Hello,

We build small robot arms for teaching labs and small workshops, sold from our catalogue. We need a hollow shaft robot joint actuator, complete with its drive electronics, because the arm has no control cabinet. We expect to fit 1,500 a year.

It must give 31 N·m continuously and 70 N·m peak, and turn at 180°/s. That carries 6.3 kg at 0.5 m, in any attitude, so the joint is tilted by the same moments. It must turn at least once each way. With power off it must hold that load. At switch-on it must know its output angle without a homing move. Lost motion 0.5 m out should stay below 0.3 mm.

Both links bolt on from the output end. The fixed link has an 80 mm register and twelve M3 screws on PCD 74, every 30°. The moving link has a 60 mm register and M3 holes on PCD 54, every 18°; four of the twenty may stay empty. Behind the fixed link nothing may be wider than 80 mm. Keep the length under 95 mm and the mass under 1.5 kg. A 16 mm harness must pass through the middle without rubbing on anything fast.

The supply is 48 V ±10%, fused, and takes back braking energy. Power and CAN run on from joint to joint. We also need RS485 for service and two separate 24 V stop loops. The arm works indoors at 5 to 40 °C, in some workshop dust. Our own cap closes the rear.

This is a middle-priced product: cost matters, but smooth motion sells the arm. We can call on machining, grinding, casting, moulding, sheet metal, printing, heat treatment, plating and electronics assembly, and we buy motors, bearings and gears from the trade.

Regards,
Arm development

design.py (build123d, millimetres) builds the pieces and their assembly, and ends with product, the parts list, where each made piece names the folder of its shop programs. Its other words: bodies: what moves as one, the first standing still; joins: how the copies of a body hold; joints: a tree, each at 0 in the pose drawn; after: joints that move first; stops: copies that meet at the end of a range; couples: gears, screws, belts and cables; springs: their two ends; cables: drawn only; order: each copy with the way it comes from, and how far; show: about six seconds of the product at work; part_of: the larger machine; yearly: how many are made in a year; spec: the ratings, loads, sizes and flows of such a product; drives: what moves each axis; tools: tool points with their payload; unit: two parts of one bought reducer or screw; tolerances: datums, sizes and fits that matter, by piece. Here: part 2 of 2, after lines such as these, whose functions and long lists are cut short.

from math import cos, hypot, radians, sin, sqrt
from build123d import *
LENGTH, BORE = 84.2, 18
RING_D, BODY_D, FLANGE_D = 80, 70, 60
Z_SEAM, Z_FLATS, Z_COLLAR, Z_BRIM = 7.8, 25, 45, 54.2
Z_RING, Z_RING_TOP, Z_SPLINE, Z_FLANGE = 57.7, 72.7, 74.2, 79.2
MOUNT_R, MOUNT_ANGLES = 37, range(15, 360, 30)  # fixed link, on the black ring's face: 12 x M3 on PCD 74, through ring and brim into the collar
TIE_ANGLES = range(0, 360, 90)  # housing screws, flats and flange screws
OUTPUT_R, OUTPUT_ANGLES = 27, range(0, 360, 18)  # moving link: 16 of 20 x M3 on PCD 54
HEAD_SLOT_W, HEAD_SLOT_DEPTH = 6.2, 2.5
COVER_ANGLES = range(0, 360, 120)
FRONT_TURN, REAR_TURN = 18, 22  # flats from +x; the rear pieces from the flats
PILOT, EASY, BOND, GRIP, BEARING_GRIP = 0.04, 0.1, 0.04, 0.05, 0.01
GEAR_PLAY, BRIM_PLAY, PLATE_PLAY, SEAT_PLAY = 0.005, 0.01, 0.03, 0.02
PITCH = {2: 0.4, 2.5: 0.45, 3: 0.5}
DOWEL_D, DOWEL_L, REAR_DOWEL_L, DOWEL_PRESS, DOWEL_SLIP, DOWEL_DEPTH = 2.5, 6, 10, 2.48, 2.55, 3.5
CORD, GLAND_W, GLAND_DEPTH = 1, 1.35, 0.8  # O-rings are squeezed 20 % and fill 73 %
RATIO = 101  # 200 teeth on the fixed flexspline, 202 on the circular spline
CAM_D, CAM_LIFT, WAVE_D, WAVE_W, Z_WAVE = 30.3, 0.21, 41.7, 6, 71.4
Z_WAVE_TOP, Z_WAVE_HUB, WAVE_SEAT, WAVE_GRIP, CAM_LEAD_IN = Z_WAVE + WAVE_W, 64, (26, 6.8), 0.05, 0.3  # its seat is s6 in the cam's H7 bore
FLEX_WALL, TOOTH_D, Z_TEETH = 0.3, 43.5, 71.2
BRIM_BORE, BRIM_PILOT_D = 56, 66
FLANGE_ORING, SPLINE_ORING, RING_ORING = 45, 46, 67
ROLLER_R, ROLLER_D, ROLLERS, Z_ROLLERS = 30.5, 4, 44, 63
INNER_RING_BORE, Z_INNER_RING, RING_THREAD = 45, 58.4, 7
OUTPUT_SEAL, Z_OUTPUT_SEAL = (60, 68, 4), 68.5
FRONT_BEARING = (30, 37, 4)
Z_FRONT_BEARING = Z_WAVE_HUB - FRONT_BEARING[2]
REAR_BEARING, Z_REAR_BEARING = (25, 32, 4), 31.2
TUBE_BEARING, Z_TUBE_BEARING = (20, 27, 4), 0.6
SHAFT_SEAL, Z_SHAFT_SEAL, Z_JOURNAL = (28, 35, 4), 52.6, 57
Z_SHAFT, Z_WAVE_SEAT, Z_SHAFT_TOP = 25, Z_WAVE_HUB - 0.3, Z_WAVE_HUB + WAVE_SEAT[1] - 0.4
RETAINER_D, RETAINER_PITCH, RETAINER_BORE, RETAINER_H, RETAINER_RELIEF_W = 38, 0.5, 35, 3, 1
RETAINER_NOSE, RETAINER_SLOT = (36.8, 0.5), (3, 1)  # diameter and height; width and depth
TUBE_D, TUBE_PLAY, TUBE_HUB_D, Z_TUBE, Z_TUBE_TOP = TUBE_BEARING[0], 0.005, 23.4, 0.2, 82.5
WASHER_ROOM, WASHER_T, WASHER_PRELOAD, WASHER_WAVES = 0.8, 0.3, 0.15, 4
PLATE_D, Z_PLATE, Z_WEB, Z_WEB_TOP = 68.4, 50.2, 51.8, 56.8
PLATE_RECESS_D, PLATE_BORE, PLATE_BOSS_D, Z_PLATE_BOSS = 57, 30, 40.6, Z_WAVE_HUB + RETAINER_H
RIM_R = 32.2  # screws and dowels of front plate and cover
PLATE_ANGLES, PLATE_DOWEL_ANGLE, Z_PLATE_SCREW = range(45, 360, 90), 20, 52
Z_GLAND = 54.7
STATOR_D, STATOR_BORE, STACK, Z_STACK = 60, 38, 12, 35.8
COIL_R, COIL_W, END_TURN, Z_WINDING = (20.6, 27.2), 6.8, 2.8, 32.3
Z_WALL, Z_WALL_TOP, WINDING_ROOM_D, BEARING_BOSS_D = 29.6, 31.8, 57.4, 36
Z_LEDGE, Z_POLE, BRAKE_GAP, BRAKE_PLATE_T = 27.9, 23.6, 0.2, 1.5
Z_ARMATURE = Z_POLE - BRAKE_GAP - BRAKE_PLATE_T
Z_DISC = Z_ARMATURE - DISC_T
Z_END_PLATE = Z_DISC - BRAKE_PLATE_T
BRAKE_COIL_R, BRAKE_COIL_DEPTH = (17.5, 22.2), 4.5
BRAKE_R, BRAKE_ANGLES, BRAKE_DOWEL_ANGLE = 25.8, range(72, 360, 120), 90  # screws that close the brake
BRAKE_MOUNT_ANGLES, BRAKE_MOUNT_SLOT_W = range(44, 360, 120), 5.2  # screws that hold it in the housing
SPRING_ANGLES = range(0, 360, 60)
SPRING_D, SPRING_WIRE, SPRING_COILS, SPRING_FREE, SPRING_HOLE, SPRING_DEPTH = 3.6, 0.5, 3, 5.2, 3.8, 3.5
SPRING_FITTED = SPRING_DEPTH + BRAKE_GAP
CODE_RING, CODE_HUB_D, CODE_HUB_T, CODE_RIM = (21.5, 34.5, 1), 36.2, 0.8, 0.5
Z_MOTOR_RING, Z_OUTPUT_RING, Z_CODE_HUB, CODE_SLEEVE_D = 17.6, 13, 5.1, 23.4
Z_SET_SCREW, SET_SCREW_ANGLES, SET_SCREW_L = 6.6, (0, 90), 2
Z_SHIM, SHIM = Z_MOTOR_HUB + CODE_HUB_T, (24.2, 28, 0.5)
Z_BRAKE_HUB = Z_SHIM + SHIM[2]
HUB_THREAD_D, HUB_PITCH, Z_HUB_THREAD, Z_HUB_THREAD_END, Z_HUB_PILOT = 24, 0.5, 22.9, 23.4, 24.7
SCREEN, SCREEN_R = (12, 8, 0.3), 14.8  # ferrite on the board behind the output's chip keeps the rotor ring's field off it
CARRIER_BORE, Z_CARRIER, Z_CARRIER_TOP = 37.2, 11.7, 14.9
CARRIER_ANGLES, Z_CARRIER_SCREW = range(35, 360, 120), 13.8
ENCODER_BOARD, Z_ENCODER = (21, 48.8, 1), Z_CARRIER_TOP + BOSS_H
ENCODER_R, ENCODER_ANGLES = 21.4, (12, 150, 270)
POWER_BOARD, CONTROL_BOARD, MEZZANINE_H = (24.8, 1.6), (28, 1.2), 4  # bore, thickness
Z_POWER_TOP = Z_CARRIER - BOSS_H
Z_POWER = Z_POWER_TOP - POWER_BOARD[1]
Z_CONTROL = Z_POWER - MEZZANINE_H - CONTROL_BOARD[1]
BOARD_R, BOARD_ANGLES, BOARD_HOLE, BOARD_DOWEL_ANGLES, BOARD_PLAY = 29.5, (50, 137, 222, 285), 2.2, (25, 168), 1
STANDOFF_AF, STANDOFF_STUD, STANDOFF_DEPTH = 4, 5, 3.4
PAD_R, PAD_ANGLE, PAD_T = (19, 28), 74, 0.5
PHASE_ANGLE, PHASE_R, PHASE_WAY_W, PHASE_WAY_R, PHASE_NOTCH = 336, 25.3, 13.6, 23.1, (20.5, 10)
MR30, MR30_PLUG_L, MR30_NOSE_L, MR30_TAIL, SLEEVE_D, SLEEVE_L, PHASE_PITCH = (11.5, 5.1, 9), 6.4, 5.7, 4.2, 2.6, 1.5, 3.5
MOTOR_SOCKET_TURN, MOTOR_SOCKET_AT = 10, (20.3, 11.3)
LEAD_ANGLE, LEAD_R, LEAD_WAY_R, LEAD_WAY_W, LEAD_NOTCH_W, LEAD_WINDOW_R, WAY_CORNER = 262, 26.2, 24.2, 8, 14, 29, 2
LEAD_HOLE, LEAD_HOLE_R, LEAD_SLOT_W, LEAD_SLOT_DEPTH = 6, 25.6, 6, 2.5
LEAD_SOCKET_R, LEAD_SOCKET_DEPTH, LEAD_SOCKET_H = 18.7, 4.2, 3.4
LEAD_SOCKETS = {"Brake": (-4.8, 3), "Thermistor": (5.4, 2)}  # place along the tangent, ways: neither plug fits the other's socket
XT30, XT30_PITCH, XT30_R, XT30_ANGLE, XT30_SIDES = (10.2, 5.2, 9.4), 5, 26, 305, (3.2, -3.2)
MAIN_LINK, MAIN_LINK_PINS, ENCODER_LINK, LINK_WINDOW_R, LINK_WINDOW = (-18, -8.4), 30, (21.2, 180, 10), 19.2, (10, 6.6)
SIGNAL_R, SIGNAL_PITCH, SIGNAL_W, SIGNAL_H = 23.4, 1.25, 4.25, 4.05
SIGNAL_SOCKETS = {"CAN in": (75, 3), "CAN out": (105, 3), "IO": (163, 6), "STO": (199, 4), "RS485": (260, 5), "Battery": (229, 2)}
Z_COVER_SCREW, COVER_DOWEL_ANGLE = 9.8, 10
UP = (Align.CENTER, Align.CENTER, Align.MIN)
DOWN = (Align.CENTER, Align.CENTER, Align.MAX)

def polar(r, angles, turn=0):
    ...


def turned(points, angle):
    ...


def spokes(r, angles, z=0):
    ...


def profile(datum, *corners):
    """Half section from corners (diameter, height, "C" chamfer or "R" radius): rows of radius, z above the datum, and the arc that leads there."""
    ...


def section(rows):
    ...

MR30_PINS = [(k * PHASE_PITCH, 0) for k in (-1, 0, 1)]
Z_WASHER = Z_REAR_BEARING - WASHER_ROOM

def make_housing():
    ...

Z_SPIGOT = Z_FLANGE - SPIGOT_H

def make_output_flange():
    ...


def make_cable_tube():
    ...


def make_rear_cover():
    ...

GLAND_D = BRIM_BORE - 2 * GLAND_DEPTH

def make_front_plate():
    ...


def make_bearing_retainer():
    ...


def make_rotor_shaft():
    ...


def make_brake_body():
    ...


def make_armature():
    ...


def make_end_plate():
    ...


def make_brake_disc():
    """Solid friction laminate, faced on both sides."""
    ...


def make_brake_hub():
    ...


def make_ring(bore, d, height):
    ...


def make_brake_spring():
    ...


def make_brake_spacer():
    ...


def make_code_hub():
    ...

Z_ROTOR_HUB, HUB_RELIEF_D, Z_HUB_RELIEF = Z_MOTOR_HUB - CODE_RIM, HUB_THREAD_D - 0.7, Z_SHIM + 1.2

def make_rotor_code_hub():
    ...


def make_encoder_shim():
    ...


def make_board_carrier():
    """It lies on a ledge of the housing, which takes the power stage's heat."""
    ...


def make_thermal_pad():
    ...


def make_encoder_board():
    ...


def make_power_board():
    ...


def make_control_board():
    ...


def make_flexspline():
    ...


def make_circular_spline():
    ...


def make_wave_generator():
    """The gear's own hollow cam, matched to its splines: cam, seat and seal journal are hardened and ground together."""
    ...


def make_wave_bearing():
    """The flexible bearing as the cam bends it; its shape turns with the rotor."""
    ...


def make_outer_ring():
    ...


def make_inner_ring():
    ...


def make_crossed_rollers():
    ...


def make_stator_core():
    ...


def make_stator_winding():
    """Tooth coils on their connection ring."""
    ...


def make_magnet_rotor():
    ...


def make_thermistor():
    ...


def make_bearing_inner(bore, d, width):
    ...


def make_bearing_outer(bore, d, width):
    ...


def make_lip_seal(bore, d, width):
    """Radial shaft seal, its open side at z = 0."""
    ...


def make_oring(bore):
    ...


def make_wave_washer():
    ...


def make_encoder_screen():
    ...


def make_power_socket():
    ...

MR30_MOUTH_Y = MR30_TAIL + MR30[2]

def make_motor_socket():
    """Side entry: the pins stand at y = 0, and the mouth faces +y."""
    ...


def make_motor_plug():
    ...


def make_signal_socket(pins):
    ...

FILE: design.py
def make_link_header(pins):
    with BuildPart() as part:
        Box(3.8, pins / 4 + 2.2, MEZZANINE_H - 1, align=UP)
        with Locations((0, 0, MEZZANINE_H - 1)):
            Box(2, pins / 4 + 0.8, 1.8, align=DOWN, mode=Mode.SUBTRACT)
    return part.part


def make_link_socket(pins):
    with BuildPart() as part:
        Box(3.6, pins / 4 + 2.1, 1, align=UP)
        Box(1.9, pins / 4 + 0.7, 2.6, align=UP)
    return part.part


LEAD_MOUTH, LEAD_GRIP = (3, 2.4), 1.2  # depth and height; what stands out of it


def lead_width(ways):
    return (ways - 1) * SIGNAL_PITCH + 3


def make_lead_socket(ways):
    """Side entry: the mouth faces +x."""
    depth, height = LEAD_MOUTH
    with BuildPart() as part:
        Box(LEAD_SOCKET_DEPTH, lead_width(ways), LEAD_SOCKET_H, align=UP)
        with Locations(((LEAD_SOCKET_DEPTH - depth) / 2, 0, LEAD_SOCKET_H / 2)):
            Box(depth, lead_width(ways) - 1.1, height, mode=Mode.SUBTRACT)
    return part.part


def make_lead_plug(ways):
    depth, height = LEAD_MOUTH
    with BuildPart() as part:
        Box(depth, lead_width(ways) - 1.08, height + 0.02, align=(Align.MAX, Align.CENTER, Align.CENTER))
        Box(LEAD_GRIP, lead_width(ways), LEAD_SOCKET_H - 0.4, align=(Align.MIN, Align.CENTER, Align.CENTER))
    return part.part


# ================================================================ Bought: screws and dowels
def make_screw(d, length, head_d, head_h, key, crown=0.25):
    with BuildPart() as part:
        revolve(section(profile(0, (0, -length), (d, -length, f"C{0.12 * d}"), (d, 0), (head_d, 0), (head_d, head_h, f"C{crown}"), (0, head_h))))
        with BuildSketch(Plane.XY.offset(head_h)):
            RegularPolygon(key / 2, 6, major_radius=False)
        extrude(amount=-0.6 * head_h, mode=Mode.SUBTRACT)
    return part.part


def make_button_screw(length):
    with BuildPart() as part:
        revolve(section(profile(0, (0, -length), (2.5, -length, "C0.3"), (2.5, 0), (4.7, 0), (4.7, 0.3), (3.7, 0.95), (2.1, 1.4), (0, 1.4))))
        with BuildSketch(Plane.XY.offset(1.4)):
            RegularPolygon(1.5 / 2, 6, major_radius=False)
        extrude(amount=-0.9, mode=Mode.SUBTRACT)
    return part.part


def make_set_screw():
    with BuildPart() as part:
        revolve(section(profile(0, (0, -SET_SCREW_L), (2, -SET_SCREW_L, "C0.25"), (2, 0), (0, 0))))
        with BuildSketch():
            RegularPolygon(0.9 / 2, 6, major_radius=False)
        extrude(amount=-0.8, mode=Mode.SUBTRACT)
    return part.part


def make_standoff():
    with BuildPart() as part:
        with BuildSketch():
            RegularPolygon(STANDOFF_AF / 2, 6, major_radius=False)
        extrude(amount=MEZZANINE_H)
        Cylinder(2 / 2, STANDOFF_STUD, align=DOWN)
        with Locations((0, 0, MEZZANINE_H)):
            Hole(2 / 2, STANDOFF_DEPTH)
    return part.part


def make_dowel(length):
    with BuildPart() as part:
        Cylinder(DOWEL_D / 2, length, align=UP)
        chamfer(part.edges().filter_by(GeomType.CIRCLE), 0.2)
    return part.part


# ================================================================ Assembly
def front(z, x=0, y=0):
    return Rot(0, 0, FRONT_TURN) * Pos(x, y, z)


def rear(z, x=0, y=0, turn=0):
    return Rot(0, 0, FRONT_TURN + REAR_TURN + turn) * Pos(x, y, z)


FLIP = Rot(180, 0, 0)
FLANGE_SCREW_L = 12
Z_SPRING_SEAT = Z_POLE + SPRING_DEPTH
Z_LEADS, LEAD_PLUG_R = Z_POWER - LEAD_SOCKET_H / 2, LEAD_SOCKET_R + LEAD_SOCKET_DEPTH / 2
MOTOR_PLUG_AT = (MOTOR_SOCKET_AT[0], MOTOR_SOCKET_AT[1] - MR30_MOUTH_Y)

if __name__ == "__main__":
    m2 = {length: make_screw(2, length, 3.8, 2, 1.5, 0.15) for length in (4, 6, 10)}
    housing_screw, flange_screw = make_screw(3, 16, 5.5, 3, 2.5), make_screw(3, FLANGE_SCREW_L, 5.5, 2, 2, 0.4)
    brake_screw, brake_mount_screw, set_screw = make_button_screw(8), make_screw(2.5, 8, 4.5, 2.5, 2), make_set_screw()
    dowel, standoff, spring, brake_spacer = make_dowel(DOWEL_L), make_standoff(), make_brake_spring(), make_brake_spacer()
    shaft_seal, code_ring, power_socket = make_lip_seal(*SHAFT_SEAL), make_ring(*CODE_RING), make_power_socket()
    signal = {name: rear(Z_CONTROL, SIGNAL_R, turn=angle) * FLIP * make_signal_socket(pins) for name, (angle, pins) in SIGNAL_SOCKETS.items()}
    lead_socket = {name: rear(Z_POWER, LEAD_SOCKET_R, side, LEAD_ANGLE) * FLIP * make_lead_socket(ways) for name, (side, ways) in LEAD_SOCKETS.items()}
    lead_plug = {name: rear(Z_LEADS, LEAD_PLUG_R, side, LEAD_ANGLE) * FLIP * make_lead_plug(ways) for name, (side, ways) in LEAD_SOCKETS.items()}
    brake_coil = make_ring(2 * BRAKE_COIL_R[0] + 0.2, 2 * BRAKE_COIL_R[1] - 0.2, BRAKE_COIL_DEPTH - 0.3)
    assembly = Compound(children=[
        front(Z_SEAM) * make_housing(),  # Housing-1
        front(Z_SPIGOT) * make_output_flange(),  # Output flange-1
        front(Z_TUBE) * make_cable_tube(),  # Cable tube-1
        rear(0) * make_rear_cover(),  # Rear cover-1
        front(Z_BRIM) * make_flexspline(),  # Flexspline-1
        front(Z_TEETH) * make_circular_spline(),  # Circular spline-1
        front(Z_WAVE_HUB) * make_wave_generator(),  # Wave generator-1
        front(Z_WAVE) * make_wave_bearing(),  # Wave generator bearing-1
        front(Z_RING) * make_outer_ring(),  # Output bearing outer ring-1
        front(Z_INNER_RING) * make_inner_ring(),  # Output bearing inner ring-1
        front(Z_ROLLERS) * make_crossed_rollers(),  # Crossed rollers-1
        front(Z_OUTPUT_SEAL) * make_lip_seal(*OUTPUT_SEAL),  # Output seal-1
        front(Z_SPIGOT - GLAND_DEPTH / 2) * make_oring(FLANGE_ORING),  # Flange O-ring-1
        front(Z_TEETH - GLAND_DEPTH / 2) * make_oring(SPLINE_ORING),  # Spline O-ring-1
        front(Z_RING - GLAND_DEPTH / 2) * make_oring(RING_ORING),  # Outer O-ring-1
        front(Z_GLAND + GLAND_W / 2) * make_oring(GLAND_D - 0.4),  # Brim O-ring-1
        *[front(LENGTH - HEAD_SLOT_DEPTH, *p) * flange_screw for p in polar(OUTPUT_R, TIE_ANGLES)],  # Flange screw
        *[front(Z_COLLAR, *p) * FLIP * housing_screw for p in polar(MOUNT_R, TIE_ANGLES)],  # Housing screw
        front(Z_PLATE) * make_front_plate(),  # Front plate-1
        *[front(Z_PLATE_SCREW, *p) * m2[6] for p in polar(RIM_R, PLATE_ANGLES)],  # Front plate screw
        front(Z_SHAFT_SEAL + SHAFT_SEAL[2]) * FLIP * shaft_seal,  # Shaft seal-1
        front(Z_SPIGOT) * shaft_seal,  # Shaft seal-2
        front(Z_SHAFT) * make_rotor_shaft(),  # Rotor shaft-1
        front(Z_FRONT_BEARING) * make_bearing_inner(*FRONT_BEARING),  # Front bearing inner ring-1
        front(Z_FRONT_BEARING) * make_bearing_outer(*FRONT_BEARING),  # Front bearing outer ring-1
        front(Z_WAVE_HUB) * make_bearing_retainer(),  # Bearing retainer-1
        front(Z_REAR_BEARING) * make_bearing_inner(*REAR_BEARING),  # Rear bearing inner ring-1
        front(Z_REAR_BEARING) * make_bearing_outer(*REAR_BEARING),  # Rear bearing outer ring-1
        front(Z_WASHER) * make_wave_washer(),  # Wave washer-1
        front(Z_TUBE_BEARING) * make_bearing_inner(*TUBE_BEARING),  # Tube bearing inner ring-1
        front(Z_TUBE_BEARING) * make_bearing_outer(*TUBE_BEARING),  # Tube bearing outer ring-1
        rear(Z_STACK, turn=LEAD_ANGLE) * make_stator_core(),  # Stator core-1
        rear(Z_WINDING, turn=LEAD_ANGLE) * make_stator_winding(),  # Stator winding-1
        rear(Z_WINDING, LEAD_R, turn=LEAD_ANGLE) * make_thermistor(),  # Thermistor-1
        front(Z_STACK) * make_magnet_rotor(),  # Magnet rotor-1
        front(Z_PLATE - DOWEL_L / 2, *polar(RIM_R, [PLATE_DOWEL_ANGLE])[0]) * dowel,  # Dowel-1
        rear(Z_WALL_TOP - DOWEL_L, BRAKE_R, turn=BRAKE_DOWEL_ANGLE) * dowel,  # Dowel-2
        rear(Z_CARRIER_TOP - EASY - DOWEL_L, BOARD_R, turn=BOARD_DOWEL_ANGLES[0]) * dowel,  # Dowel-3
        rear(Z_CARRIER_TOP - EASY - DOWEL_L, BOARD_R, turn=BOARD_DOWEL_ANGLES[1]) * dowel,  # Dowel-4
        rear(Z_CARRIER_TOP + DOWEL_L / 2 - REAR_DOWEL_L, RIM_R, turn=COVER_DOWEL_ANGLE) * make_dowel(REAR_DOWEL_L),  # Rear dowel-1
        rear(Z_POLE) * make_brake_body(),  # Brake body-1
        rear(Z_POLE + 0.3) * brake_coil,  # Brake coil-1
        *[rear(Z_SPRING_SEAT - SPRING_FITTED, *p) * spring for p in polar(BRAKE_R, SPRING_ANGLES)],  # Brake spring
        *[rear(Z_DISC, *p) * brake_spacer for p in polar(BRAKE_R, BRAKE_ANGLES)],  # Brake spacer
        rear(Z_ARMATURE) * make_armature(),  # Brake armature-1
        front(Z_DISC) * make_brake_disc(),  # Brake disc-1
        rear(Z_END_PLATE) * make_end_plate(),  # Brake end plate-1
        *[rear(Z_END_PLATE, *p) * FLIP * brake_screw for p in polar(BRAKE_R, BRAKE_ANGLES)],  # Brake screw
        *[rear(Z_POLE, *p) * FLIP * brake_mount_screw for p in polar(BRAKE_R, BRAKE_MOUNT_ANGLES)],  # Brake mount screw
        front(Z_BRAKE_HUB) * make_brake_hub(),  # Brake hub-1
        front(Z_SHIM) * make_encoder_shim(),  # Encoder shim-1
        front(Z_ROTOR_HUB) * make_rotor_code_hub(),  # Rotor code hub-1
        *[front(z) * code_ring for z in (Z_MOTOR_RING, Z_OUTPUT_RING)],  # Encoder code ring
        front(Z_CODE_HUB) * make_code_hub(),  # Code hub-1
        *[front(0) * p * Rot(0, 90, 0) * set_screw for p in spokes(TUBE_D / 2 + SET_SCREW_L, SET_SCREW_ANGLES, Z_SET_SCREW)],  # Set screw
        rear(Z_CARRIER) * make_board_carrier(),  # Board carrier-1
        *[rear(Z_CARRIER_SCREW, *p) * FLIP * m2[6] for p in polar(RIM_R, CARRIER_ANGLES)],  # Carrier screw
        rear(Z_ENCODER) * make_encoder_board(),  # Encoder board-1
        rear(Z_ENCODER + ENCODER_BOARD[2], 0, -SCREEN_R) * make_encoder_screen(),  # Encoder screen-1
        *[rear(Z_ENCODER + ENCODER_BOARD[2], *p) * m2[4] for p in polar(ENCODER_R, ENCODER_ANGLES)],  # Encoder screw
        rear(Z_ENCODER, ENCODER_LINK[0], turn=ENCODER_LINK[1]) * FLIP * make_link_socket(ENCODER_LINK[2]),  # Encoder link socket-1
        rear(Z_CARRIER - PAD_T) * make_thermal_pad(),  # Thermal pad-1
        rear(Z_POWER) * make_power_board(),  # Power board-1
        rear(Z_POWER_TOP, ENCODER_LINK[0], turn=ENCODER_LINK[1]) * make_link_header(ENCODER_LINK[2]),  # Encoder link header-1
        rear(Z_POWER, *MAIN_LINK) * FLIP * make_link_header(MAIN_LINK_PINS),  # Main link header-1
        *[rear(Z_POWER, XT30_R, side, XT30_ANGLE) * FLIP * power_socket for side in XT30_SIDES],  # Power socket
        rear(Z_POWER, *MOTOR_SOCKET_AT, MOTOR_SOCKET_TURN) * FLIP * make_motor_socket(),  # Motor socket-1
        rear(Z_POWER, *MOTOR_PLUG_AT, MOTOR_SOCKET_TURN) * FLIP * make_motor_plug(),  # Motor plug-1
        lead_socket["Brake"],  # Brake socket-1
        lead_plug["Brake"],  # Brake plug-1
        lead_socket["Thermistor"],  # Thermistor socket-1
        lead_plug["Thermistor"],  # Thermistor plug-1
        *[rear(Z_POWER, *p) * FLIP * standoff for p in polar(BOARD_R, BOARD_ANGLES)],  # Standoff
        rear(Z_CONTROL) * make_control_board(),  # Control board-1
        rear(Z_POWER - MEZZANINE_H, *MAIN_LINK) * make_link_socket(MAIN_LINK_PINS),  # Main link socket-1
        *[signal[name] for name in ("CAN in", "CAN out")],  # CAN socket
        signal["IO"],  # IO socket-1
        signal["STO"],  # STO socket-1
        signal["RS485"],  # RS485 socket-1
        signal["Battery"],  # Battery socket-1
        *[rear(Z_CONTROL, *p) * FLIP * m2[4] for p in polar(BOARD_R, BOARD_ANGLES)],  # Board screw
        *[rear(Z_COVER_SCREW, *p) * FLIP * m2[10] for p in polar(RIM_R, COVER_ANGLES)],  # Cover screw
    ])


def copies(name, count):
    return [f"{name}-{k + 1}" for k in range(count)]


def made(name, material, finish, **more):
    return {name: {"folder": name.lower().replace(" ", "_"), "material": material, "finish": finish, **more}}


def bought(name, sold_as, material, finish, grams, **more):
    return {name: {"bought": sold_as, "material": material, "finish": finish, "grams": grams, **more}}


def thread(male, d, pitch, z0, z1, x=0, y=0):
    return {"male": male, "d": d, "pitch": pitch, "from": [x, y, z0], "to": [x, y, z1]}


def tapped(places, z0, z1):
    return [thread(False, 3, PITCH[3], z0, z1, *p) for p in places]


def held(d, z, fit):
    return {"at": [d / 2, 0, z], "size": fit}


def ball_bearing(name, sold_as, grams):
    return {**bought(f"{name} inner ring", sold_as, "bearing steel 100Cr6", "steel", 0.4 * grams),
            **bought(f"{name} outer ring", sold_as, "bearing steel 100Cr6", "steel", 0.6 * grams)}


def rings(name):
    return [f"{name} inner ring-1", f"{name} outer ring-1"]


def put(what, side, travel):
    return {"put": [what] if isinstance(what, str) else what, "from": [0, 0, side], "travel": travel}


def world(x, y, z, turn=0):
    return [*turned([(x, y)], FRONT_TURN + REAR_TURN + turn)[0], z]


def run(turn, *points):
    """Places and headings of a lead, in a frame that is turned from the rear pieces'."""
    return [["housing", world(*place, turn), world(*heading, turn)] for place, heading in points]


GEAR_SET = "strain wave gear set, size 17, hat type, ratio 100"
OUTPUT_BEARING = "crossed roller bearing for size 17, 45 x 80 x 16.5"
MOTOR = "frameless brushless motor 60 x 12, 20 poles, 48 V 200 W, 6.9 A rated, 16.8 A peak"
SIGNAL_COPIES = [*copies("CAN socket", 2), "IO socket-1", "STO socket-1", "RS485 socket-1", "Battery socket-1"]
POWER_BOARD_SOCKETS = ["Main link header-1", "Motor socket-1", *copies("Power socket", 2), "Brake socket-1", "Thermistor socket-1"]
REARWARD, INWARD, OUTWARD, ALONG = (0, 0, -1), (-1, 0, 0), (1, 0, 0), (0, 1, 0)
LEAD_BEND, PHASE_BEND = 2.5, 4.5
Z_COIL_LEAD, Z_PHASE_LEADS = Z_POLE + LEAD_SLOT_DEPTH - 0.8, Z_POWER - MR30[1] / 2


def phase_lead(side, colour):
    x, y = MOTOR_PLUG_AT[0] + side, MOTOR_PLUG_AT[1] - MR30_PLUG_L - SLEEVE_L
    return {"d": 1.5, "finish": colour, "through": [
        *run(PHASE_ANGLE, ((PHASE_R, side, Z_WINDING), REARWARD), ((PHASE_R, side, Z_ARMATURE), REARWARD)),
        *run(MOTOR_SOCKET_TURN, ((x, y - PHASE_BEND, Z_PHASE_LEADS + PHASE_BEND), REARWARD), ((x, y, Z_PHASE_LEADS), ALONG))]}


def thin_lead(name, end, colour, *start):
    """end: -1 or 1, the outer contact of its plug."""
    side, ways = LEAD_SOCKETS[name]
    side += end * (ways - 1) * SIGNAL_PITCH / 2
    return {"d": 0.7, "finish": colour, "through": run(
        LEAD_ANGLE, *start, ((LEAD_R, side, Z_LEADS + LEAD_BEND), REARWARD), ((LEAD_R - LEAD_BEND, side, Z_LEADS), INWARD),
        ((LEAD_PLUG_R + LEAD_GRIP, side, Z_LEADS), INWARD))}


product = {
    "name": "Hollow shaft robot joint actuator 80 x 84.2",
    "yearly": 1500,
    "part_of": "robot arm",
    "pieces": {
        **made("Housing", "aluminium 6061-T6", "aluminium"),
        **made("Output flange", "aluminium 7075-T6", "aluminium"),
        **made("Cable tube", "stainless steel 304", "stainless steel"),
        **made("Rear cover", "aluminium 6061-T6", "aluminium"),
        **made("Front plate", "aluminium 6061-T6", "aluminium",
               threads=[thread(False, RETAINER_D, RETAINER_PITCH, Z_PLATE_BOSS - Z_PLATE, Z_WAVE_HUB + RETAINER_RELIEF_W - Z_PLATE)]),
        **made("Bearing retainer", "aluminium 6061-T6", "aluminium", threads=[thread(True, RETAINER_D, RETAINER_PITCH, RETAINER_NOSE[1], RETAINER_H)]),
        **made("Rotor shaft", "alloy steel 42CrMo4", "steel"),
        **made("Brake body", "mild steel S235", "zinc steel"),
        **made("Brake armature", "mild steel S235", "nickel"),
        **made("Brake end plate", "mild steel S235", "nickel"),
        **made("Brake disc", "phenolic laminate", "#5a4632 plastic"),
        **made("Brake hub", "free-cutting steel 11SMnPb30", "blackened steel",
               threads=[thread(False, HUB_THREAD_D, HUB_PITCH, 0, Z_HUB_THREAD_END - Z_BRAKE_HUB)]),
        **made("Brake spacer", "stainless steel 303", "stainless steel"),
        **made("Brake spring", "spring steel", "steel"),
        **made("Rotor code hub", "aluminium 6061-T6", "aluminium",
               threads=[thread(True, HUB_THREAD_D, HUB_PITCH, Z_HUB_THREAD - Z_ROTOR_HUB, Z_HUB_RELIEF - Z_ROTOR_HUB)]),
        **made("Encoder shim", "stainless steel 304", "stainless steel"),
        **made("Code hub", "aluminium 6061-T6", "aluminium"),
        **made("Board carrier", "aluminium 6061-T6", "aluminium"),
        **made("Thermal pad", "silicone", "#7fa8d0 plastic"),
        **made("Encoder board", "FR4", "green plastic"),
        **made("Power board", "FR4", "green plastic"),
        **made("Control board", "FR4", "green plastic"),
        **bought("Flexspline", GEAR_SET, "alloy steel 42CrMo4", "steel", 74),
        **bought("Circular spline", GEAR_SET, "ductile iron", "blackened steel", 45),
        **bought("Wave generator", GEAR_SET, "alloy steel 42CrMo4", "steel", 39),
        **bought("Wave generator bearing", GEAR_SET, "bearing steel 100Cr6", "steel", 19),
        **bought("Output bearing outer ring", OUTPUT_BEARING, "bearing steel 100Cr6", "blackened steel", 190,
                 threads=tapped(polar(MOUNT_R, TIE_ANGLES), 0, RING_THREAD)),
        **bought("Output bearing inner ring", OUTPUT_BEARING, "bearing steel 100Cr6", "blackened steel", 130,
                 threads=tapped(polar(OUTPUT_R, OUTPUT_ANGLES), Z_SPLINE - Z_INNER_RING, Z_SPLINE - Z_INNER_RING - RING_THREAD)),
        **bought("Crossed rollers", OUTPUT_BEARING, "bearing steel 100Cr6", "steel", 17),
        **ball_bearing("Front bearing", "ball bearing 6706-2RS, 30 x 37 x 4", 8),
        **ball_bearing("Rear bearing", "ball bearing 6705-2RS, 25 x 32 x 4", 7),
        **ball_bearing("Tube bearing", "ball bearing 6704-2RS C3, 20 x 27 x 4", 6),
        **bought("Output seal", "radial shaft seal 60 x 68 x 4 NBR", "rubber NBR", "black rubber", 4),
        **bought("Shaft seal", "radial shaft seal 28 x 35 x 4 NBR", "rubber NBR", "black rubber", 2),
        "Flange O-ring": {"bought": "ORING 45x1", "material": "rubber NBR"},
        "Spline O-ring": {"bought": "ORING 46x1", "material": "rubber NBR"},
        "Outer O-ring": {"bought": "ORING 67x1", "material": "rubber NBR"},
        "Brim O-ring": {"bought": "ORING 54x1", "material": "rubber NBR"},
        **bought("Wave washer", f"wave spring washer for a 32 bore, {WASHER_WAVES} waves, free height 1.6, 30 N", "spring steel", "blackened steel", 0.3, flexible=True),
        **bought("Stator core", MOTOR, "electrical steel M270-35A", "steel", 90),
        **bought("Stator winding", MOTOR, "copper", "copper", 55),
        **bought("Magnet rotor", MOTOR, "steel", "nickel", 45),
        **bought("Thermistor", "NTC thermistor 10k with leads", "glass", "black plastic", 0.04),
        **bought("Brake coil", "potted brake coil 12 V 2.3 W, 64 ohm, 555 turns, 48 V for 0.1 s, 35.2 x 44.2 x 4.2", "copper", "copper", 12),
        **bought("Encoder code ring", "magnetic nonius encoder ring 34.5 x 21.5, 32/31 pole pairs", "ferrite", "#3a3030 plastic", 2.5),
        **bought("Encoder screen", "self-adhesive ferrite shielding tile 12 x 8 x 0.3, permeability 200", "ferrite", "#3a3030 plastic", 0.1),
        **bought("Power socket", "XT30UPB-M board connector, 15 A, 30 A peak", "PA6", "yellow plastic", 1.2),
        **bought("Motor socket", "MR30PW-M side entry board connector, 15 A, 30 A peak", "PA6", "yellow plastic", 1.5),
        **bought("Motor plug", "MR30-F cable plug, 15 A, 30 A peak", "PA6", "yellow plastic", 1.5),
        **{k: v for name, (_, ways) in LEAD_SOCKETS.items() for k, v in {
            **bought(f"{name} socket", f"PicoBlade 53261-0{ways}71 socket, 125 V 1 A", "PA6", "white plastic", 0.2),
            **bought(f"{name} plug", f"PicoBlade 51021-0{ways}00 plug, 125 V 1 A", "PA6", "white plastic", 0.1)}.items()},
        **bought("Main link header", "DF12 30-way mezzanine connector header, 4 mm stack", "PA6", "#d8cfb8 plastic", 0.2),
        **bought("Main link socket", "DF12 30-way mezzanine connector socket", "PA6", "#d8cfb8 plastic", 0.1),
        **bought("Encoder link header", "DF12 10-way mezzanine connector header, 4 mm stack", "PA6", "#d8cfb8 plastic", 0.1),
        **bought("Encoder link socket", "DF12 10-way mezzanine connector socket", "PA6", "#d8cfb8 plastic", 0.1),
        **{k: v for name, (_, pins) in SIGNAL_SOCKETS.items()
           for k, v in bought(f"{name.split()[0]} socket", f"JST GH BM0{pins}B-GHS-TBT socket", "PA6", "#eee8d5 plastic", 0.2).items()},
        **bought("Standoff", "hexagon standoff M2 x 4, male-female, stud 5", "brass C360", "brass", 0.5,
                 threads=[thread(True, 2, PITCH[2], 0, -STANDOFF_STUD), thread(False, 2, PITCH[2], MEZZANINE_H, MEZZANINE_H - STANDOFF_DEPTH)]),
        **bought("Flange screw", "DIN 7984 M3x12 low head cap screw", "bolt steel 23MnB4", "steel", 0.9, threads=[thread(True, 3, PITCH[3], 0, -FLANGE_SCREW_L)]),

        # The link's twelve screws, class 12.9, clamp ring, brim and collar together and carry the torque; these four hold the unit shut until then
        "Housing screw": {"bought": "ISO4762 M3x16", "finish": "steel"},
        "Front plate screw": {"bought": "ISO4762 M2x6"},
        "Brake screw": {"bought": "ISO7380 M2.5x8"},
        "Brake mount screw": {"bought": "ISO4762 M2.5x8"},
        "Set screw": {"bought": "ISO4026 M2x2"},
        "Carrier screw": {"bought": "ISO4762 M2x6"},
        "Encoder screw": {"bought": "ISO4762 M2x4"},
        "Board screw": {"bought": "ISO4762 M2x4"},
        "Cover screw": {"bought": "ISO4762 M2x10"},
        "Dowel": {"bought": "ISO2338 2.5x6"},
        "Rear dowel": {"bought": "ISO2338 2.5x10"},
    },
    "bodies": {
        "housing": ["Housing-1"],
        "output": ["Output flange-1", "Cable tube-1", "Shaft seal-2", "Circular spline-1", "Output bearing inner ring-1", "Crossed rollers-1", "Flange O-ring-1",
                   "Spline O-ring-1", *copies("Flange screw", 4), "Tube bearing inner ring-1", "Code hub-1", *copies("Set screw", 2), "Encoder code ring-2"],
        "rotor": ["Rotor shaft-1", "Wave generator-1", "Wave generator bearing-1", "Front bearing inner ring-1", "Rear bearing inner ring-1",
                  "Magnet rotor-1", "Brake hub-1", "Brake disc-1", "Encoder shim-1", "Rotor code hub-1", "Encoder code ring-1"],
        "armature": ["Brake armature-1"],
    },
    # All screws, the bearing retainer and the rotor code hub go in with removable thread locker
    "joins": [
        *[[dowel, "Housing-1", "press"] for dowel in ("Dowel-1", "Dowel-2", "Rear dowel-1")],
        *[[dowel, "Board carrier-1", "press"] for dowel in ("Dowel-3", "Dowel-4")],
        ["Stator core-1", "Housing-1", "glue"], ["Thermistor-1", "Stator winding-1", "glue"],
        ["Output seal-1", "Output bearing outer ring-1", "press"], ["Shaft seal-1", "Front plate-1", "press"], ["Shaft seal-2", "Output flange-1", "press"],
        ["Cable tube-1", "Output flange-1", "press"], ["Tube bearing outer ring-1", "Rear cover-1", "press"],
        *[[copy, "Rotor shaft-1", "press"] for copy in ("Wave generator-1", "Front bearing inner ring-1", "Rear bearing inner ring-1", "Brake hub-1")],
        ["Magnet rotor-1", "Rotor shaft-1", "glue"], ["Brake coil-1", "Brake body-1", "glue"],
        ["Bearing retainer-1", "Front plate-1", "glue"],  # the thread locker in its thread
        ["Encoder code ring-1", "Rotor code hub-1", "glue"], ["Encoder code ring-2", "Code hub-1", "glue"], ["Encoder screen-1", "Encoder board-1", "glue"],
        ["Thermal pad-1", "Board carrier-1", "glue"],  # clings by its tacky side until the power board squeezes it
        *[[f"{name} plug-1", f"{name} socket-1", "press"] for name in ("Motor", *LEAD_SOCKETS)],  # friction locks that unplug by hand
        ["Encoder link socket-1", "Encoder board-1", "solder"],
        *[[socket, "Power board-1", "solder"] for socket in ("Encoder link header-1", *POWER_BOARD_SOCKETS)],
        *[[socket, "Control board-1", "solder"] for socket in ("Main link socket-1", *SIGNAL_COPIES)],
    ],
    "joints": [
        {"name": "output", "type": "hinge", "on": "housing", "moves": "output", "at": [0, 0, Z_ROLLERS], "axis": [0, 0, 1], "after": {"brake": BRAKE_GAP}},
        {"name": "rotor", "type": "hinge", "on": "housing", "moves": "rotor", "at": [0, 0, Z_FRONT_BEARING], "axis": [0, 0, 1]},
        {"name": "brake", "type": "slide", "on": "housing", "moves": "armature", "at": [0, 0, Z_ARMATURE], "axis": [0, 0, 1], "range": [0, BRAKE_GAP]},
    ],
    "stops": [{"joint": "brake", "at": 0, "between": ["Brake armature-1", "Brake disc-1"]},
              {"joint": "brake", "at": BRAKE_GAP, "between": ["Brake armature-1", "Brake body-1"]}],
    "couples": [{"follows": "rotor", "drive": "output", "ratio": RATIO, "between": ["Wave generator bearing-1", "Circular spline-1"], "unit": True}],
    "springs": [{"copy": f"Brake spring-{k + 1}", "from": ["housing", world(x, y, Z_SPRING_SEAT)], "to": ["armature", world(x, y, Z_SPRING_SEAT - SPRING_FITTED)]}
                for k, (x, y) in enumerate(polar(BRAKE_R, SPRING_ANGLES))],
    # Motor: 200 W at 3030 rpm is 0.63 N m, and 1.5 N m at peak current. Less 0.07 N m for seals and bearings, and through 101:1 at 70 %,
    #   it gives 39 N m and 100 N m; the gear's ratings, 31 N m and 70 N m, are the joint's.
    # Brake: 6 x 10.7 N x 0.4 x (20.7 + 18.6 mm, its two faces) = 1.01 N m at the rotor and 102 N m at the output.
    #   Hot and at 43 V, its coil pulls 80 N across a worn gap of 0.35 against 58 N of springs, and holds 124 N against 73 N.
    "drives": [{"joint": "output", "by": ["Stator core-1", "Magnet rotor-1"], "rated": 31, "peak": 70, "speed": 180, "brake": True}],
    "tools": [{"on": "Output flange-1", "at": [0, 0, LENGTH], "payload_kg": 6.3}],
    # Rails: 48 V from the arm's supply, which is fused, starts softly and takes the braking energy, in and on by the two XT30
    #   (5 A rated, 12 A peak; they bear 15 A and 30 A). Above 58 V the controller shorts the winding by the low sides and drops the brake;
    #   surges are clamped at 87 V, and all parts on this rail bear 100 V.
    #   5 V 0.3 A from the power board's step-down converter; 3.3 V 0.15 A from the control board's regulator;
    #   3.6 V backup from the battery socket, through a resistor and a diode.
    # Motor: six 100 V MOSFETs and a DRV8353 on the power board, 6.9 A rated and 16.8 A peak, by three AWG 20 PTFE leads and the MR30 plug.
    # Brake: a resettable fuse, a high-side and a low-side MOSFET and a flywheel diode on the power board, with the coil's voltage read back,
    #   by two leads and the three-way plug: 48 V 0.75 A for 0.1 s to release, then on for a quarter of the time, 12 V 0.19 A.
    # Thermistor: divider and analogue input on the control board, by two leads, the two-way plug and the main link.
    # Encoders: two iC-MU150 on the encoder board, 5 V and SPI, by the two mezzanine connectors.
    # Buses: a two-line TVS clamps the CAN pair between its sockets and the transceiver; the RS485 transceiver has its own ESD clamps.
    # Stop: the arm's stop button opens two 24 V loops into the STO socket; each has its own way to stop the gate driver, and its own brake switch.
    "cables": [
        *[phase_lead(side, colour) for (side, _), colour in zip(MR30_PINS, ("red rubber", "yellow rubber", "black rubber"))],
        *[thin_lead("Thermistor", end, "white rubber", ((LEAD_R, 0.4 * end, Z_WINDING), REARWARD), ((LEAD_R, 0.4 * end, Z_ARMATURE), REARWARD)) for end in (-1, 1)],
        *[thin_lead("Brake", end, "blue rubber", ((BRAKE_COIL_R[1] - 0.2, side, Z_COIL_LEAD), OUTWARD), ((LEAD_R - LEAD_BEND, side, Z_COIL_LEAD), OUTWARD),
                    ((LEAD_R, side, Z_COIL_LEAD - LEAD_BEND), REARWARD)) for end, side in ((-1, -2.3), (1, -1.4))],
    ],
    "order": [
        {"put": ["Housing-1"]},
        put("Dowel-1", 1, 12), put(["Dowel-2", "Rear dowel-1"], -1, 28),
        # the stator comes with its plugs on; they go ahead of it through the middle wall, and later through the notches of brake, carrier and power board
        {"group": "stator", "steps": [{"put": ["Stator core-1", "Stator winding-1"]}, put("Thermistor-1", -1, 10)]},
        put("@stator", 1, 30), put("Wave washer-1", 1, 30),
        {"group": "rotor", "steps": [
            {"put": ["Rotor shaft-1"]}, put(rings("Front bearing"), 1, 15),
            {"group": "plate", "steps": [{"put": ["Front plate-1"]}, put("Shaft seal-1", 1, 15)]},
            put("@plate", -1, 45), put("Bearing retainer-1", 1, 12), put("Magnet rotor-1", -1, 30), put(rings("Rear bearing"), -1, 15), put("Brake hub-1", -1, 10),
            put("Brim O-ring-1", 1, 32)]},
        put("@rotor", 1, 42), put(copies("Front plate screw", 4), 1, 35),
        # the wave generator enters the flexspline from its toothed end only, never past the diaphragm;
        # a tubular anvil backs the shaft's rear face through the open rear, so that the press loads no bearing
        put("Flexspline-1", 1, 32), put(["Wave generator-1", "Wave generator bearing-1"], 1, 16), put("Outer O-ring-1", 1, 28),
        {"group": "output bearing", "steps": [{"put": [*rings("Output bearing"), "Crossed rollers-1"]}, put("Output seal-1", 1, 10)]},
        put("@output bearing", 1, 28),
        *[{"put": [f"Housing screw-{k + 1}"], "path": [[0, 0, -16.5], [x, y, 0]]} for k, (x, y) in enumerate(polar(12, TIE_ANGLES, FRONT_TURN))],
        {"group": "brake", "steps": [
            {"put": ["Brake body-1"]}, put("Brake coil-1", -1, 8), put(copies("Brake spring", 6), -1, 8), put("Brake armature-1", -1, 6),
            put(copies("Brake spacer", 3), -1, 6), put("Brake disc-1", -1, 6), put("Brake end plate-1", -1, 6), put(copies("Brake screw", 3), -1, 12)]},
        # its coil is on while it goes in, so that the disc is free to find the hub's hexagon
        put("@brake", -1, 28), put(copies("Brake mount screw", 3), -1, 28),
        {"group": "rotor code hub", "steps": [{"put": ["Rotor code hub-1"]}, put("Encoder code ring-1", -1, 5), put("Encoder shim-1", 1, 8)]},
        put("@rotor code hub", -1, 20),
        put("Spline O-ring-1", 1, 14), put("Circular spline-1", 1, 14), put("Flange O-ring-1", 1, 8),
        {"group": "flange", "steps": [{"put": ["Output flange-1"]}, put("Shaft seal-2", -1, 8), put("Cable tube-1", -1, 10)]},
        put("@flange", 1, 85), put(copies("Flange screw", 4), 1, 20),
        {"group": "encoder", "steps": [{"put": ["Encoder board-1"]}, put("Encoder link socket-1", -1, 6), put("Encoder screen-1", 1, 6), put("Board carrier-1", -1, 8),
                                       put(copies("Encoder screw", 3), 1, 8), put(["Dowel-3", "Dowel-4"], -1, 8)]},
        put("@encoder", -1, 24), put(copies("Carrier screw", 3), -1, 22),
        {"group": "code hub", "steps": [{"put": ["Code hub-1"]}, put("Encoder code ring-2", 1, 5)]},
        put("@code hub", -1, 18),
        *[{"put": [f"Set screw-{k + 1}"], "from": [x, y, 0], "travel": 30} for k, (x, y) in enumerate(polar(1, SET_SCREW_ANGLES, FRONT_TURN))],
        put("Thermal pad-1", -1, 16),
        {"group": "power", "steps": [{"put": ["Power board-1"]}, put("Encoder link header-1", 1, 8), put(POWER_BOARD_SOCKETS, -1, 8)]},
        put("@power", -1, 25), put(copies("Standoff", 4), -1, 18),
        {"put": ["Motor plug-1"], "path": [world(0, -6, 0, MOTOR_SOCKET_TURN), [0, 0, -14]]},
        {"put": ["Brake plug-1", "Thermistor plug-1"], "path": [world(4, 0, 0, LEAD_ANGLE), [0, 0, -14]]},
        {"group": "control", "steps": [{"put": ["Control board-1"]}, put("Main link socket-1", 1, 6), put(SIGNAL_COPIES, -1, 6)]},
        put("@control", -1, 14), put(copies("Board screw", 4), -1, 14),
        {"group": "cover", "steps": [{"put": ["Rear cover-1"]}, put(rings("Tube bearing"), 1, 14)]},
        put("@cover", -1, 16), put(copies("Cover screw", 3), -1, 24),
    ],
    # The fine-turned pilots and bearing seats that centre the cam in the gear
    "tolerances": {
        "Housing": {"features": [held(PLATE_D, Z_PLATE_SCREW - Z_SEAM, "JS7"),
                                 held(REAR_BEARING[1] + SEAT_PLAY, Z_REAR_BEARING + REAR_BEARING[2] / 2 - Z_SEAM, "JS6")]},
        "Front plate": {"features": [held(PLATE_D - PLATE_PLAY, Z_PLATE_SCREW - Z_PLATE, "js7"),
                                     held(BRIM_BORE - BRIM_PLAY, (Z_GLAND + GLAND_W + Z_WEB_TOP) / 2 - Z_PLATE, "js6"),
                                     held(FRONT_BEARING[1], Z_FRONT_BEARING + FRONT_BEARING[2] / 2 - Z_PLATE, "H6")]}},
    "show": [{"move": {"brake": BRAKE_GAP}, "seconds": 0.3}, {"move": {"output": 360}, "seconds": 3},
             {"move": {"output": 90}, "seconds": 2.4}, {"move": {"brake": 0}, "seconds": 0.3}],
    "spec": {"size": [RING_D, RING_D, LENGTH], "grams": 1200, "volts": 48, "watts": 200,
             # the fixed link lies on the black ring, and its screws end in the housing's threads
             "mates": [["Output flange-1", "PCD 54"], ["Output bearing outer ring-1", "PCD 74"], ["Housing-1", "PCD 74"]],
             "loads": [{"joint": "output", "newton_metres": 70}]},
}
